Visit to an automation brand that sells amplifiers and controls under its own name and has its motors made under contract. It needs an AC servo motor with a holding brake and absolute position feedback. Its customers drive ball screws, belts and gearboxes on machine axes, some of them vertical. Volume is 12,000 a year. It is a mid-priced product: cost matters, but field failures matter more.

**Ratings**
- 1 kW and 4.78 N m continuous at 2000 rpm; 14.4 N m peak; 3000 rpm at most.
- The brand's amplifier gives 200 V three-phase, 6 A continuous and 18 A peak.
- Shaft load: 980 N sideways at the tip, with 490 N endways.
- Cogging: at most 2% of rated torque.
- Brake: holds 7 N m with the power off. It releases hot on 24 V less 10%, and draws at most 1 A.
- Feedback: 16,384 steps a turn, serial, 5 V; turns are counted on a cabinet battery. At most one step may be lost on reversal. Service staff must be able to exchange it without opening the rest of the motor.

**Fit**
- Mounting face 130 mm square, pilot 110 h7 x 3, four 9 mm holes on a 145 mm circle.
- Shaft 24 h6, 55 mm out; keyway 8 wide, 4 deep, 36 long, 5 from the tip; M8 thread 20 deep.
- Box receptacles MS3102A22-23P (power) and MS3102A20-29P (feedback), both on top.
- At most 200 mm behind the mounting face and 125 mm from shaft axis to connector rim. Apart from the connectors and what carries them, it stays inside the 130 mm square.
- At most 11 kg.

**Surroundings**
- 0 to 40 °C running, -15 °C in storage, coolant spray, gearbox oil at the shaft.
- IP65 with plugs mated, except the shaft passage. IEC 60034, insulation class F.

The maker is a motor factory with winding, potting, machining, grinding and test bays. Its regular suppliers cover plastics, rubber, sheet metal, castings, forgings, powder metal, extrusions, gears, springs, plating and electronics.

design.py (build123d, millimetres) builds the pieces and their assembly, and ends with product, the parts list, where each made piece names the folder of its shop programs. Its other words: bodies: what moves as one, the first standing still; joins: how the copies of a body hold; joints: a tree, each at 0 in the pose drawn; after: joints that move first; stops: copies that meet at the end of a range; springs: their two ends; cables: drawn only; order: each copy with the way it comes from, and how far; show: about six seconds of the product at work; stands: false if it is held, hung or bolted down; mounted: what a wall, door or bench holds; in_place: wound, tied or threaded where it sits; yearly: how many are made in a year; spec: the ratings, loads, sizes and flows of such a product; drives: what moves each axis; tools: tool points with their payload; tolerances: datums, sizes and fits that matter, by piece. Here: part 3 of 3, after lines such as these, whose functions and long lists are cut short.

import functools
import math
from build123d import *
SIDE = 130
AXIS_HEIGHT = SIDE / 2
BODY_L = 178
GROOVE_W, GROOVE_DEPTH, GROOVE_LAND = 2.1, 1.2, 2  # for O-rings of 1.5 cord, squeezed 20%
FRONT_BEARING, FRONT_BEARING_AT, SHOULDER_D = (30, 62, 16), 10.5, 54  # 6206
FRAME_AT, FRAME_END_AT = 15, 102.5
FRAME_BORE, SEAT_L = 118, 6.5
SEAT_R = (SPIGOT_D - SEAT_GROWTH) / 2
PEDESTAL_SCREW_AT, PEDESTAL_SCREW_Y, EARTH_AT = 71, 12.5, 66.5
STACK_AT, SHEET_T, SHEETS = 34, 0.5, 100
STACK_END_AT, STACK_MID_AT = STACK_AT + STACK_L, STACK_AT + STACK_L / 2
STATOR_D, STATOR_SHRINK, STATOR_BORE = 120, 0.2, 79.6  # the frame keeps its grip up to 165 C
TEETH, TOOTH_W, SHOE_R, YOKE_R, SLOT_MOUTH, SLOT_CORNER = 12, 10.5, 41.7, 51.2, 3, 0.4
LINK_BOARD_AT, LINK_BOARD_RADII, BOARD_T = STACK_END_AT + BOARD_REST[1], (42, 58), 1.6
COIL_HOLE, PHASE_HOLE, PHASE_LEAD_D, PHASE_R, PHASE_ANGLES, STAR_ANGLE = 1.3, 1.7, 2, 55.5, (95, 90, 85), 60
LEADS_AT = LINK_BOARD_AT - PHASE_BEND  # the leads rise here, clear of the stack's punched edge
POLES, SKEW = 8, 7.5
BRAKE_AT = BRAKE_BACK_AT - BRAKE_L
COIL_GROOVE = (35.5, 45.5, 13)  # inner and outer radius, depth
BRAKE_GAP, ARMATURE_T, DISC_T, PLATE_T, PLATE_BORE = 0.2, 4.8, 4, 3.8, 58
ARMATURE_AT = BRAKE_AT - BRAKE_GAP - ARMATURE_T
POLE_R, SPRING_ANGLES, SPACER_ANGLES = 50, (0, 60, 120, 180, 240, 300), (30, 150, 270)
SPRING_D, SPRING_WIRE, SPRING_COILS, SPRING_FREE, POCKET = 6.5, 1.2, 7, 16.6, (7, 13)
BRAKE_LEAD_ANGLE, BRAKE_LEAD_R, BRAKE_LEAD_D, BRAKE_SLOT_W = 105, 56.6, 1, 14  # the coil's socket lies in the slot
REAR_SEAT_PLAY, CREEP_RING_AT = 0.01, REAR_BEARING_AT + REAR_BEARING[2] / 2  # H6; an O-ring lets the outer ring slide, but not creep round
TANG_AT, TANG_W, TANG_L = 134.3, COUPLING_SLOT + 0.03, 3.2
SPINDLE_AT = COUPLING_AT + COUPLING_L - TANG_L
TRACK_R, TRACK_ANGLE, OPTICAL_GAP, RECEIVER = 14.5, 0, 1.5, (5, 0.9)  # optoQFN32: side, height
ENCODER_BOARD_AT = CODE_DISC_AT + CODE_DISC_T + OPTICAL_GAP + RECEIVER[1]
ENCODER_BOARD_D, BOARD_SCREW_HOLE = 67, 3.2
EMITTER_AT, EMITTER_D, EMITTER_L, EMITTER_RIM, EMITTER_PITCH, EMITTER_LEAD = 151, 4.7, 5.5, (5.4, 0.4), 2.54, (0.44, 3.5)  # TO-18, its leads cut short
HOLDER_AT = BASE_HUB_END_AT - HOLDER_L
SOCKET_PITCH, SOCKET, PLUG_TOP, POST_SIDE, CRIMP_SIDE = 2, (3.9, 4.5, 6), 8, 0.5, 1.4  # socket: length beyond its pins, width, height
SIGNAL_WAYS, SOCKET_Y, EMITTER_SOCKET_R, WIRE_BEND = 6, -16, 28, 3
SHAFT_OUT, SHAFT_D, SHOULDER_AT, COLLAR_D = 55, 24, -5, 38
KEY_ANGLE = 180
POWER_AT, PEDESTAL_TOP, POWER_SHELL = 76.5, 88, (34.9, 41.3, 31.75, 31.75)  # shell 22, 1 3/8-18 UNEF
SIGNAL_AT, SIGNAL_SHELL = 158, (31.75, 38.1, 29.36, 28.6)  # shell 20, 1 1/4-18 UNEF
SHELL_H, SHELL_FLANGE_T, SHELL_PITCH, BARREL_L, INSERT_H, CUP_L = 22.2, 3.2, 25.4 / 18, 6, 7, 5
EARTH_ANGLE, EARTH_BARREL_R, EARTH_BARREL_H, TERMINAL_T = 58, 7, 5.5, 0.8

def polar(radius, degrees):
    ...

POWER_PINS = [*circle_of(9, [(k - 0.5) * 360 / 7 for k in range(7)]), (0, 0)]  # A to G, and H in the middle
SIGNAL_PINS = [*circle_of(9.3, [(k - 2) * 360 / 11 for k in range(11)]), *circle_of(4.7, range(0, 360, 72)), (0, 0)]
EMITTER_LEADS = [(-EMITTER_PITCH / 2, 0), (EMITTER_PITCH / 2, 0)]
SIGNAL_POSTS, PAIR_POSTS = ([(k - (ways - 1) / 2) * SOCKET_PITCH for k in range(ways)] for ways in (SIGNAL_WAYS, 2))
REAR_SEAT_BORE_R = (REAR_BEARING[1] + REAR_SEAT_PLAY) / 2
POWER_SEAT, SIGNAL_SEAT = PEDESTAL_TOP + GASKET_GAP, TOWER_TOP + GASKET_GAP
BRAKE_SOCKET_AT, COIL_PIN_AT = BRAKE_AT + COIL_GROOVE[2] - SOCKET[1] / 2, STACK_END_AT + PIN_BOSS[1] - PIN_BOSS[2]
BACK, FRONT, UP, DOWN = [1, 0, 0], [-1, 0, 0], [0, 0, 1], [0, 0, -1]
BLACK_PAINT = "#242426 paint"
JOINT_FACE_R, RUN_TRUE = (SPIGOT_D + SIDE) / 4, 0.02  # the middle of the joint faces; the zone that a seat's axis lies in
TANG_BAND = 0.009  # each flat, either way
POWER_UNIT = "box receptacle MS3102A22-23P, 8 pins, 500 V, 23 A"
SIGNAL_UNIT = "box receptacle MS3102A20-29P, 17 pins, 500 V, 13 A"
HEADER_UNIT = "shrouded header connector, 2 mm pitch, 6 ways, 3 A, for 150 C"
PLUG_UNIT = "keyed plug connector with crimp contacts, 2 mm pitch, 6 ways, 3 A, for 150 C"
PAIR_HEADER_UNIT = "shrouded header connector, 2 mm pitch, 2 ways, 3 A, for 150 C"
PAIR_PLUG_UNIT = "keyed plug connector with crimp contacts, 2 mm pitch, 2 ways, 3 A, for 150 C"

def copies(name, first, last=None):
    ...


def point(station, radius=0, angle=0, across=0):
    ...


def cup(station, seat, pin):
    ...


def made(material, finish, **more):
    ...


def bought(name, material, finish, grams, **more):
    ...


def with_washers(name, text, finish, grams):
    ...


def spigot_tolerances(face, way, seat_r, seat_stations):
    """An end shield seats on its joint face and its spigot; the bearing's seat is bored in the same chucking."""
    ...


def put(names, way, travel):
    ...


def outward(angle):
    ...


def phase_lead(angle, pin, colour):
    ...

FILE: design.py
def brake_lead(across, pin):
    """It is cast in with the stator; its free end lies along the brake and is plugged in before the bracket goes on."""
    top, angle = COIL_GROOVE[1] + PLUG_TOP, BRAKE_LEAD_ANGLE
    way = [(point(BRAKE_SOCKET_AT, top, angle, across), outward(angle)), (point(BRAKE_SOCKET_AT - BRAKE_LEAD_R + top, BRAKE_LEAD_R, angle, across), FRONT),
           (point(LINK_BOARD_AT, BRAKE_LEAD_R, angle, across), FRONT), (point(LEADS_AT + 1.2 - across, BRAKE_LEAD_R + 2, angle, across - 3.5), [-0.2, 0.8, 0.8]),
           ([LEADS_AT + 0.8 - across, -8, SIDE - 2], UP)]
    return {"d": BRAKE_LEAD_D, "finish": "blue plastic", "through": [["housing", *p] for p in way] + [cup(POWER_AT, POWER_SEAT, pin)]}


def emitter_wire(way, colour):
    """It is spliced to the emitter's lead inside the holder."""
    start, across, low = TRACK_R + EMITTER_LEADS[way][0], PAIR_POSTS[way], HOLDER_AT - WIRE_BEND - 1.5 * (1 - way)
    out = outward(TRACK_ANGLE)
    path = [(EMITTER_AT - EMITTER_LEAD[1], start, 0, FRONT), (low + WIRE_BEND, start, 0, FRONT), (low, start + WIRE_BEND, 0, out), (low, EMITTER_SOCKET_R - 2 * WIRE_BEND, 0, out),
            (low + 2 * WIRE_BEND, EMITTER_SOCKET_R, across, BACK), (ENCODER_BOARD_AT - PLUG_TOP, EMITTER_SOCKET_R, across, BACK)]
    return {"d": 0.9, "finish": f"{colour} plastic", "through": [["housing", point(z, r, TRACK_ANGLE, y), heading] for z, r, y, heading in path]}


def signal_wire(way, pin, colour):
    """It crosses behind the board, so that the housing lifts clear before the plug is drawn."""
    y, top = SIGNAL_POSTS[way], ENCODER_BOARD_AT + BOARD_T + PLUG_TOP
    path = [(0, SOCKET_Y, BACK), (WIRE_BEND, SOCKET_Y + WIRE_BEND, UP), (WIRE_BEND, ENCODER_BOARD_D / 2 - 2 * WIRE_BEND, UP), (-2 * WIRE_BEND, ENCODER_BOARD_D / 2 + 2 * WIRE_BEND, [-1, 0, 0.5])]
    through = [["housing", [top + x, y, AXIS_HEIGHT + z], heading] for x, z, heading in path]
    return {"d": 0.9, "finish": f"{colour} plastic", "through": through + [cup(SIGNAL_AT, SIGNAL_SEAT, SIGNAL_PINS[pin])]}


PIECES = {
    "Frame": made("aluminium 6063-T6", BLACK_PAINT),
    "Front flange": made("aluminium A356", "aluminium", inside=BLACK_PAINT),  # turned bright; its edges are painted black
    "Centre ring": made("aluminium 6061-T6", "aluminium"),
    "Bearing retainer": made("structural steel S355", "zinc steel"),
    "Rear bracket": made("aluminium A356", BLACK_PAINT),
    "Pedestal": made("aluminium A380", BLACK_PAINT),
    "Encoder housing": made("aluminium A380", BLACK_PAINT),
    "Stator lamination": made("electrical steel M400-50A", "steel"),
    "Tooth insulator": made("PBT-GF30 V0", "white plastic"),
    "Connection board": made("FR4", "green plastic"),
    "Shaft": made("steel C45", "bright steel"),
    "Rotor core": made("sintered steel", "steel"),
    "Brake hub": made("sintered steel", "steel"),
    "Magnet body": made("sintered steel", "blackened steel"),  # soft-magnetic pure iron, MPIF FF-0000
    "Brake bobbin": made("PBT-GF30 V0", "white plastic"),
    "Brake spring": made("spring steel", "bright steel"),
    "Brake spacer": made("sintered steel", "steel"),
    "Armature": made("mild steel S235", "zinc steel"),
    "Friction disc": made("bakelite", "#5a4632 plastic"),  # a phenolic friction compound for holding brakes, friction 0.4
    "Brake plate": made("mild steel S235", "zinc steel"),
    "Lead grommet": made("silicone", "black rubber"),
    "Encoder base": made("aluminium A380", "aluminium"),
    "Encoder spindle": made("stainless steel 303", "bright steel"),
    "Emitter holder": made("PBT-GF30 V0", "black plastic"),
    "Encoder board": made("FR4", "green plastic"),
    "Encoder gasket": made("foam", "black rubber"),  # closed-cell nitrile sponge
    **{name: made("rubber NBR", "black rubber") for name in ("Pedestal gasket", "Power gasket", "Signal gasket")},
}
for piece_name, piece in PIECES.items():
    piece["folder"] = piece_name.lower().replace(" ", "_")

product = {
    "name": "AC servo motor with brake, 1 kW, 2000 rpm",
    "yearly": 12000,
    "pieces": {
        **PIECES,
        # wire, resin, tape and putty are bought as stock, and wound, poured or laid on here
        "Stator coil": bought("enamelled copper wire 0.45 mm, class F, 130 turns, 2 ohms", "copper", "copper", 27.7),
        "Coil pin": bought("tinned terminal pin 1 x 8, knurled shank", "phosphor bronze", "tin", 0.05),  # the knurl bites into its boss
        "Stator resin": bought("epoxy potting resin, class F", "epoxy", "#6b4a2a plastic", 190),
        "Magnet": bought("crowned NdFeB magnet N38SH 25 x 24.5 x 5.3, crown R24, nickel plated", "neodymium", "nickel", 19.2),
        "Magnet band": bought("glass-fibre banding tape with epoxy", "glass fibre", "#d8c98f plastic", 22),
        "Balance weight": bought("epoxy balancing putty", "epoxy", "blue plastic", 0.2),
        "Rotor key": bought("parallel key DIN6885 A 10 x 8 x 32, steel C45", "steel C45", "bright steel", 18.8),
        "Hub key": bought("parallel key DIN6885 A 8 x 7 x 18, steel C45", "steel C45", "bright steel", 7.1),
        "Front bearing inner": bought("ball bearing 6206-2RS, 30 x 62 x 16", "bearing steel 100Cr6", "bright steel", 60),
        "Front bearing outer": bought("ball bearing 6206-2RS, 30 x 62 x 16", "bearing steel 100Cr6", "bright steel", 140),
        "Rear bearing inner": {"bought": "BEARING 6204"},
        "Rear bearing outer": {"bought": "BEARING 6204"},
        "Bearing circlip": bought("shaft circlip DIN 471 30 x 1.5, groove 28.6 x 1.6", "spring steel", "blackened spring steel", 3.2, flexible=True),
        "Hub circlip": bought("shaft circlip DIN 471 25 x 1.2, groove 23.9 x 1.3", "spring steel", "blackened spring steel", 1.9, flexible=True),
        "Wave washer": bought("wave spring washer for bearing 6204, 46.6 x 39.2 x 0.6, 90 N", "spring steel", "bright steel", 2.3, flexible=True),
        "Oil seal": bought("rotary shaft seal 30 x 45 x 7, type A, nbr", "rubber", "black rubber", 13),  # with its steel case and spring
        "Centre O-ring": {"bought": "ORING 87x1.5"},
        "Frame O-ring": {"bought": "ORING 120x1.5"},
        "Dowel": {"bought": "ISO2338 4x10"},
        "Short dowel": {"bought": "ISO2338 4x8"},
        "Creep O-ring": {"bought": "ORING 47x1.5"},
        "Brake coil": bought("enamelled copper wire 0.335 mm, 585 turns: brake coil 24 V, 29 ohms, 19 W", "copper", "copper", 118),
        "Brake potting": bought("epoxy potting resin, class F", "epoxy", "#6b4a2a plastic", 3.3),
        "Brake socket": bought(PAIR_HEADER_UNIT, "PPS-GF40", "black plastic", 0.1),
        "Brake post": bought(PAIR_HEADER_UNIT, "brass", "tin", 0.012),  # its tail is cut short
        "Brake plug": bought(PAIR_PLUG_UNIT, "PPS-GF40", "black plastic", 0.1),
        "Brake contact": bought(PAIR_PLUG_UNIT, "phosphor bronze", "tin", 0.05),
        "Emitter": bought("infrared LED 850 nm, 30 mA, TO-18 with collimating lens", "steel", "nickel", 0.3),
        "Coupling disc": bought("Oldham coupling disc 16 x 8, slots 5 wide, PEEK", "PEEK", "#b9a98a plastic", 1.5),
        "Spindle bearing inner": {"bought": "BEARING 6800"},
        "Spindle bearing outer": {"bought": "BEARING 6800"},
        "Spindle wave washer": bought("wave spring washer for bearing 6800, 18.7 x 16 x 0.2, 15 N", "spring steel", "bright steel", 0.1, flexible=True),
        "Spindle circlip": bought("shaft circlip DIN 471 10 x 1, groove 9.6 x 1.1", "spring steel", "blackened spring steel", 0.35, flexible=True),
        "Code disc": bought("chrome-on-glass nonius code disc 33 x 18 x 1, 256 lines, for iC-PN3356", "glass", "clear", 1.5),
        "Turn magnet": {"bought": "MAGNET 6x2.5"},  # magnetised across; it counts turns on the battery
        "Photodiode array": bought("phased photodiode array iC-PN3356, optoQFN32 5 x 5, 5 V, 15 mA", "epoxy", "black plastic", 0.07),
        "Emitter socket": bought(PAIR_HEADER_UNIT, "PPS-GF40", "black plastic", 0.1),
        "Emitter post": bought(PAIR_HEADER_UNIT, "brass", "tin", 0.02),
        "Emitter plug": bought(PAIR_PLUG_UNIT, "PPS-GF40", "black plastic", 0.1),
        "Emitter contact": bought(PAIR_PLUG_UNIT, "phosphor bronze", "tin", 0.05),
        "Board socket": bought(HEADER_UNIT, "PPS-GF40", "black plastic", 0.3),
        "Socket post": bought(HEADER_UNIT, "brass", "tin", 0.02),
        "Board plug": bought(PLUG_UNIT, "PPS-GF40", "black plastic", 0.4),
        "Plug contact": bought(PLUG_UNIT, "phosphor bronze", "tin", 0.05),
        "Earth terminal": bought("crimp ring terminal M4, 1.25 mm2, bent 90 degrees", "copper", "tin", 0.8),
        "Power receptacle": bought(POWER_UNIT, "aluminium", "#33332f paint", 38),
        "Power contact": bought(POWER_UNIT, "brass", "silver", 1.4),
        "Signal receptacle": bought(SIGNAL_UNIT, "aluminium", "#33332f paint", 31),
        "Signal contact": bought(SIGNAL_UNIT, "brass", "silver", 0.7),
        "Retainer screw": with_washers("Retainer screw", "socket cap screw M5 x 30 with captive sealing washer", "blackened steel", 7),
        "Tie bolt": with_washers("Tie bolt", "socket cap screw M5 x 130 with captive spring washer", "blackened steel", 22),
        "Pedestal screw": with_washers("Pedestal screw", "socket cap screw M4 x 10 with captive spring washer", "zinc steel", 2.2),
        "Earth screw": with_washers("Earth screw", "pan head screw M4 x 6 with captive toothed washer", "zinc steel", 1.8),
        "Power receptacle screw": with_washers("Power receptacle screw", "pan head screw M3 x 12 with captive spring and plain washers", "nickel", 1.3),
        "Signal receptacle screw": with_washers("Signal receptacle screw", "pan head screw M3 x 10 with captive spring washer", "nickel", 1),
        "Cover screw": with_washers("Cover screw", "socket cap screw M4 x 12 with captive spring and plain washers", "blackened steel", 2.7),
        # these and the retainer screws are set with thread locker
        "Brake plate screw": {"bought": "ISO10642 M4x20"},
        "Brake screw": {"bought": "ISO4762 M4x12"},
        "Base screw": {"bought": "ISO4762 M3x8"},
        "Board screw": {"bought": "ISO7045 M3x6"},
    },
    "bodies": {  # the friction disc also floats along its spline, by half the brake's gap
        "housing": ["Frame-1"],
        "rotor": ["Shaft-1", "Rotor key-1", *copies("Rotor core", 2), *copies("Magnet", 2 * POLES), "Magnet band-1", *copies("Balance weight", 2), "Front bearing inner-1", "Bearing circlip-1",
                  "Rear bearing inner-1", "Hub key-1", "Brake hub-1", "Hub circlip-1", "Friction disc-1",
                  "Coupling disc-1", "Encoder spindle-1", *copies("Spindle bearing inner", 2), "Spindle circlip-1", "Code disc-1", "Turn magnet-1"],
        "armature": ["Armature-1"],
    },
    "joins": [
        *[[sheet, "Frame-1", "press"] for sheet in copies("Stator lamination", SHEETS)],  # shrunk in
        *[[f"Stator lamination-{k}", f"Stator lamination-{k + 1}", "glue"] for k in range(1, SHEETS)],  # bonding varnish
        *[[f"Stator coil-{k % TEETH + 1}", f"Tooth insulator-{k + 1}", "tie"] for k in range(2 * TEETH)],
        *[[name, "Stator resin-1", "glue"] for name in copies("Stator coil", TEETH) + ["Stator lamination-1", "Connection board-1", "Frame-1"]],  # cast in
        *[join for k, pin in enumerate(copies("Coil pin", 2 * TEETH))
          for join in ([pin, f"Tooth insulator-{TEETH + k // 2 + 1}", "press"], [pin, f"Stator coil-{k // 2 + 1}", "solder"], [pin, "Connection board-1", "solder"])],
        *[[name, "Shaft-1", "press"] for name in ("Rotor core-1", "Rotor core-2", "Front bearing inner-1", "Rear bearing inner-1")],
        *[[f"Magnet-{k + 1}", f"Rotor core-{k // POLES + 1}", "glue"] for k in range(2 * POLES)],
        *[["Magnet band-1", name, "glue"] for name in copies("Magnet", 2 * POLES)],
        ["Bearing circlip-1", "Shaft-1", "snap"], ["Hub circlip-1", "Shaft-1", "snap"], ["Spindle circlip-1", "Encoder spindle-1", "snap"],
        ["Balance weight-1", "Rotor core-1", "glue"], ["Balance weight-2", "Rotor core-2", "glue"],
        ["Lead grommet-1", "Pedestal-1", "press"],
        ["Oil seal-1", "Centre ring-1", "press"], ["Dowel-1", "Front flange-1", "press"], ["Dowel-2", "Rear bracket-1", "press"],
        ["Short dowel-1", "Magnet body-1", "press"], ["Short dowel-2", "Rear bracket-1", "press"],
        *[[name, seat, "glue"] for ring, seat in (("outer", "Encoder base-1"), ("inner", "Encoder spindle-1")) for name in copies(f"Spindle bearing {ring}", 2)],  # retaining compound
        ["Brake coil-1", "Brake bobbin-1", "tie"], ["Brake bobbin-1", "Magnet body-1", "glue"], ["Brake potting-1", "Magnet body-1", "glue"],
        ["Brake socket-1", "Magnet body-1", "glue"], *[[name, "Brake coil-1", "solder"] for name in copies("Brake post", 2)],
        ["Code disc-1", "Encoder spindle-1", "glue"], ["Turn magnet-1", "Encoder spindle-1", "glue"],
        ["Emitter-1", "Emitter holder-1", "glue"], ["Emitter holder-1", "Encoder base-1", "glue"],
        *[[f"{name} plug-1", f"{name} socket-1", "press"] for name in ("Board", "Emitter", "Brake")],  # a friction lock that a hand undoes
        *[[name, "Encoder board-1", "solder"] for name in ["Photodiode array-1", *copies("Socket post", SIGNAL_WAYS), *copies("Emitter post", 2)]],
        *[[name, f"{kind} receptacle-1", "press"] for kind, pins in (("Power", POWER_PINS), ("Signal", SIGNAL_PINS)) for name in copies(f"{kind} contact", len(pins))],
    ],
    "joints": [
        {"name": "shaft", "type": "hinge", "on": "housing", "moves": "rotor", "at": point(0), "axis": BACK, "after": {"brake release": BRAKE_GAP}},
        {"name": "brake release", "type": "slide", "on": "housing", "moves": "armature", "at": point(ARMATURE_AT), "axis": BACK, "range": [0, BRAKE_GAP]},
    ],
    "stops": [
        {"joint": "brake release", "at": 0, "between": ["Armature-1", "Friction disc-1"]},
        {"joint": "brake release", "at": BRAKE_GAP, "between": ["Armature-1", "Magnet body-1"]},
    ],
    # 6 x 69 N on two faces at a mean radius of 40 mm: 13 N m at a friction of 0.4, and 8.3 at 0.25
    # the magnet, at 120 C and 21.6 V, pulls about 900 N over the new gap, and lifts the armature until wear has opened it to 0.35
    "springs": [{"copy": f"Brake spring-{k + 1}", "from": ["armature", point(BRAKE_AT - BRAKE_GAP, POLE_R, a)], "to": ["housing", point(BRAKE_AT + POCKET[1], POLE_R, a)]} for k, a in enumerate(SPRING_ANGLES)],
    # 0.8 N m an ampere at the shaft when hot: 6 A rated, 18 A peak; 3000 rpm at most
    "drives": [{"joint": "shaft", "by": ["Stator coil-1", "Magnet-1"], "rated": 4.78, "peak": 14.4, "speed": 18000, "brake": True}],
    "tools": [{"on": "Shaft-1", "at": point(-SHAFT_OUT), "payload_kg": 100}],  # 980 N across the shaft's tip
    # Supply rails, all from the amplifier's cabinet, which is left out:
    #   motor: inverter, three-phase 200 V PWM, 6 A rated, 18 A peak; power pins A, B, C (23 A), 1.25 mm2 ETFE leads for 600 V and 150 C to the connection board
    #   earth: power pin D, 1.25 mm2 lead to its own screw in the frame
    #   brake: 24 V DC, 0.8 A, from the brake relay with its surge absorber; power pins G, H, 0.2 mm2 PTFE leads to the keyed plug on the coil
    #   encoder: 5 V, 0.1 A, and 3.6 V from the back-up battery; six wires from the signal pins to the board's keyed plug, RS-485 to the amplifier's encoder input
    #   emitter: 30 mA at most; two wires and a keyed plug under the board
    #   protection: the cabinet's breaker, and the amplifier's trips for overcurrent, overload and the temperature that the encoder's controller reports
    #   stop button: in the cabinet; it opens the main contactor and the brake relay, so that the springs hold the shaft
    "cables": [  # the power receptacle's leads are 40 longer, and their slack is coiled in the pedestal
        *[phase_lead(a, pin, colour) for a, pin, colour in zip(PHASE_ANGLES, POWER_PINS, ("red", "white", "black"))],
        {"d": 2.2, "finish": "green plastic", "through": [["housing", [EARTH_AT + polar(EARTH_BARREL_R, EARTH_ANGLE)[0], polar(EARTH_BARREL_R, EARTH_ANGLE)[1], SIDE + EARTH_BARREL_H], UP],
                                                          cup(POWER_AT, POWER_SEAT, POWER_PINS[3])]},
        *[brake_lead(across, pin) for across, pin in zip(PAIR_POSTS, POWER_PINS[:5:-1])],
        emitter_wire(0, "black"), emitter_wire(1, "red"),
        *[signal_wire(k, pin, colour) for k, (pin, colour) in enumerate(zip((0, 1, 11, 2, 3, 4), ("red", "black", "yellow", "orange", "purple", "grey")))],
    ],
    "order": [
        {"put": ["Frame-1"]},
        {"group": "stator", "steps": [
            {"put": ["Stator lamination-1"]},
            *[put(sheet, BACK, 10) for sheet in copies("Stator lamination", 2, SHEETS)],
            put(copies("Tooth insulator", TEETH), FRONT, 35),
            put(copies("Tooth insulator", TEETH + 1, 2 * TEETH), BACK, 35),
            put(copies("Coil pin", 2 * TEETH), BACK, 15),
            {"put": copies("Stator coil", TEETH), "in_place": "wound"},
            put("Connection board-1", BACK, 15),
        ]},
        put("@stator", BACK, 90),  # into the frame at 150 C, its leads toward the slot
        {"put": ["Stator resin-1"], "in_place": "poured"},  # round a mandrel, with a dam in the slot
        {"group": "rotor", "steps": [
            {"put": ["Shaft-1"]},
            put("Rotor key-1", outward(KEY_ANGLE), 15),
            put("Rotor core-1", BACK, 125),
            put("Rotor core-2", BACK, 100),
            put(copies("Magnet", POLES), FRONT, 95),
            put(copies("Magnet", POLES + 1, 2 * POLES), BACK, 100),
            {"put": ["Magnet band-1"], "in_place": "wound"},
            put("Balance weight-1", FRONT, 95),
            put("Balance weight-2", BACK, 75),
            put("Hub key-1", outward(KEY_ANGLE), 40),
            put("Bearing retainer-1", FRONT, 95),
            put(["Front bearing inner-1", "Front bearing outer-1"], FRONT, 90),
            put("Bearing circlip-1", FRONT, 75),
            {"group": "flange", "steps": [{"put": ["Front flange-1"]}, put("Dowel-1", BACK, 20), put("Frame O-ring-1", BACK, 15)]},
            put("@flange", FRONT, 90),
            {"group": "centre", "steps": [{"put": ["Centre ring-1"]}, put("Centre O-ring-1", BACK, 15)]},
            put("@centre", FRONT, 70),
            put(copies("Retainer screw", 3), FRONT, 95),
        ]},
        put("@rotor", FRONT, 145),
        {"group": "brake", "steps": [
            {"put": ["Magnet body-1"]},
            put("Short dowel-1", BACK, 15),
            {"group": "brake winding", "steps": [{"put": ["Brake bobbin-1"]}, {"put": ["Brake coil-1"], "in_place": "wound"}]},
            put("@brake winding", FRONT, 20),
            put(["Brake socket-1", *copies("Brake post", 2)], outward(BRAKE_LEAD_ANGLE), 15),
            {"put": ["Brake potting-1"], "in_place": "poured"},
            put(copies("Brake spring", 6), FRONT, 20),
            put(copies("Brake spacer", 3), FRONT, 15),
            put("Armature-1", FRONT, 15),
            put("Friction disc-1", FRONT, 15),
            put("Brake hub-1", FRONT, 30),  # on a mandrel in the magnet body's bore: it centres the disc before the springs are loaded
            put("Brake plate-1", FRONT, 25),
            put(copies("Brake plate screw", 3), FRONT, 30),
        ]},
        put("@brake", BACK, 60),  # pushed by its hub onto the key, while a fixture centres the rotor
        put("Hub circlip-1", BACK, 35),
        put(["Rear bearing inner-1", "Rear bearing outer-1"], BACK, 25),
        put(["Brake plug-1", *copies("Brake contact", 2)], outward(BRAKE_LEAD_ANGLE), 15),
        {"group": "rear end", "steps": [
            {"put": ["Rear bracket-1"]},
            put("Dowel-2", FRONT, 20),
            put("Short dowel-2", BACK, 15),
            put("Frame O-ring-2", FRONT, 15),
            put("Wave washer-1", FRONT, 45),
            put("Creep O-ring-1", FRONT, 35),
        ]},
        put("@rear end", BACK, 50),  # the shaft is first turned until the brake's dowel is at the top
        put(copies("Brake screw", 3), BACK, 25),
        put(copies("Tie bolt", 4), BACK, 155),
        put("Pedestal gasket-1", UP, 15),
        {"group": "pedestal", "steps": [{"put": ["Pedestal-1"]}, put("Lead grommet-1", DOWN, 15)]},
        put("@pedestal", UP, 15),
        put(copies("Pedestal screw", 2), UP, 35),
        put("Earth terminal-1", UP, 30),
        put("Earth screw-1", UP, 35),
        put("Power gasket-1", UP, 15),
        put(["Power receptacle-1", *copies("Power contact", len(POWER_PINS))], UP, 20),
        put(copies("Power receptacle screw", 4), UP, 35),
        {"group": "encoder", "steps": [
            {"put": ["Encoder base-1"]},
            {"group": "emitter", "steps": [{"put": ["Emitter holder-1"]}, put("Emitter-1", BACK, 15)]},
            put("@emitter", BACK, 20),
            put(["Spindle bearing inner-1", "Spindle bearing outer-1"], BACK, 20),
            put("Spindle wave washer-1", BACK, 15),
            put(["Spindle bearing inner-2", "Spindle bearing outer-2"], BACK, 15),
            put("Encoder spindle-1", BACK, 25),
            put("Spindle circlip-1", FRONT, 15),  # it loads the wave washer; the rings' bond cures under that preload, before the optics are closed
            put("Turn magnet-1", BACK, 10),
            put("Code disc-1", BACK, 10),  # nudged under a microscope until its tracks run true within 0.003, then fixed by UV light
            {"group": "encoder board", "steps": [{"put": ["Encoder board-1"]}, put("Photodiode array-1", FRONT, 10), put(["Board socket-1", *copies("Socket post", SIGNAL_WAYS)], BACK, 10),
                                                 put(["Emitter socket-1", *copies("Emitter post", 2)], FRONT, 10), put(["Emitter plug-1", *copies("Emitter contact", 2)], FRONT, 10)]},
            put("@encoder board", BACK, 15),
            put(copies("Board screw", 3), BACK, 20),
            put("Coupling disc-1", FRONT, 15),
        ]},
        put("@encoder", BACK, 25),  # tested as a unit; half a turn at the coupling is two pole pairs, so either way commutates alike
        put(copies("Base screw", 3), BACK, 35),
        put("Encoder gasket-1", BACK, 40),
        put(["Board plug-1", *copies("Plug contact", SIGNAL_WAYS)], BACK, 15),
        {"group": "encoder cover", "steps": [
            {"put": ["Encoder housing-1"]},
            put("Signal gasket-1", UP, 15),
            put(["Signal receptacle-1", *copies("Signal contact", len(SIGNAL_PINS))], UP, 20),
            put(copies("Signal receptacle screw", 4), UP, 35),
        ]},
        put("@encoder cover", BACK, 40),
        put(copies("Cover screw", 4), BACK, 50),  # then direct current holds the rotor, and the encoder stores that angle as its zero
        put("Oil seal-1", FRONT, 65),
    ],
    "show": [
        {"move": {"brake release": BRAKE_GAP}, "seconds": 0.4},
        {"move": {"shaft": 90}, "seconds": 0.8},
        {"move": {"shaft": 810}, "seconds": 2.2, "steady": True},
        {"move": {"shaft": 360}, "seconds": 2},
        {"move": {"brake release": 0}, "seconds": 0.6},
    ],
    "tolerances": {
        # the registers and seats that keep the rotor within 0.02 of the stator's axis
        "Frame": {"datums": [[JOINT_FACE_R, 0, FRAME_END_AT], [STATOR_D / 2, 0, STACK_MID_AT]],
                  "features": [{"at": [SEAT_R, 0, z], "size": "JS6", "position": RUN_TRUE} for z in (FRAME_AT + SEAT_L / 2, FRAME_END_AT - SEAT_L / 2)]},
        "Front flange": spigot_tolerances(FRAME_AT, 1, FRONT_BEARING[1] / 2, [FRONT_BEARING_AT + FRONT_BEARING[2] / 2]),
        "Rear bracket": spigot_tolerances(FRAME_END_AT, -1, REAR_SEAT_BORE_R, [CREEP_RING_AT - GROOVE_W, CREEP_RING_AT + GROOVE_W]),
        # both flats of a tang are finished in one pass, so that the coupling has no backlash while cold
        "Shaft": {"features": [{"at": [0, s * TANG_W / 2, TANG_AT + TANG_L / 2], "place": TANG_BAND} for s in (1, -1)]},
        "Encoder spindle": {"features": [{"at": [s * TANG_W / 2, 0, SPINDLE_AT + TANG_L / 2], "place": TANG_BAND} for s in (1, -1)]},
    },
    "stands": False,
    "mounted": ["Front flange-1"],
    "spec": {
        "size": [SHAFT_OUT + BODY_L, SIDE, AXIS_HEIGHT + POWER_SEAT + SHELL_H],
        "grams": 9000,
        "volts": 200,
        "watts": 1000,
        "ip": 65,  # with both plugs mated, and without the shaft's passage
        "mates": [["Front flange-1", "PCD 145"], ["Shaft-1", "M8"]],
        "loads": [
            {"on": "Shaft-1", "newtons": 980, "way": DOWN, "at": point(-SHAFT_OUT)},
            {"on": "Shaft-1", "newtons": 490, "way": BACK, "at": point(-SHAFT_OUT)},
            {"joint": "shaft", "newton_metres": 14.4},
        ],
    },
}
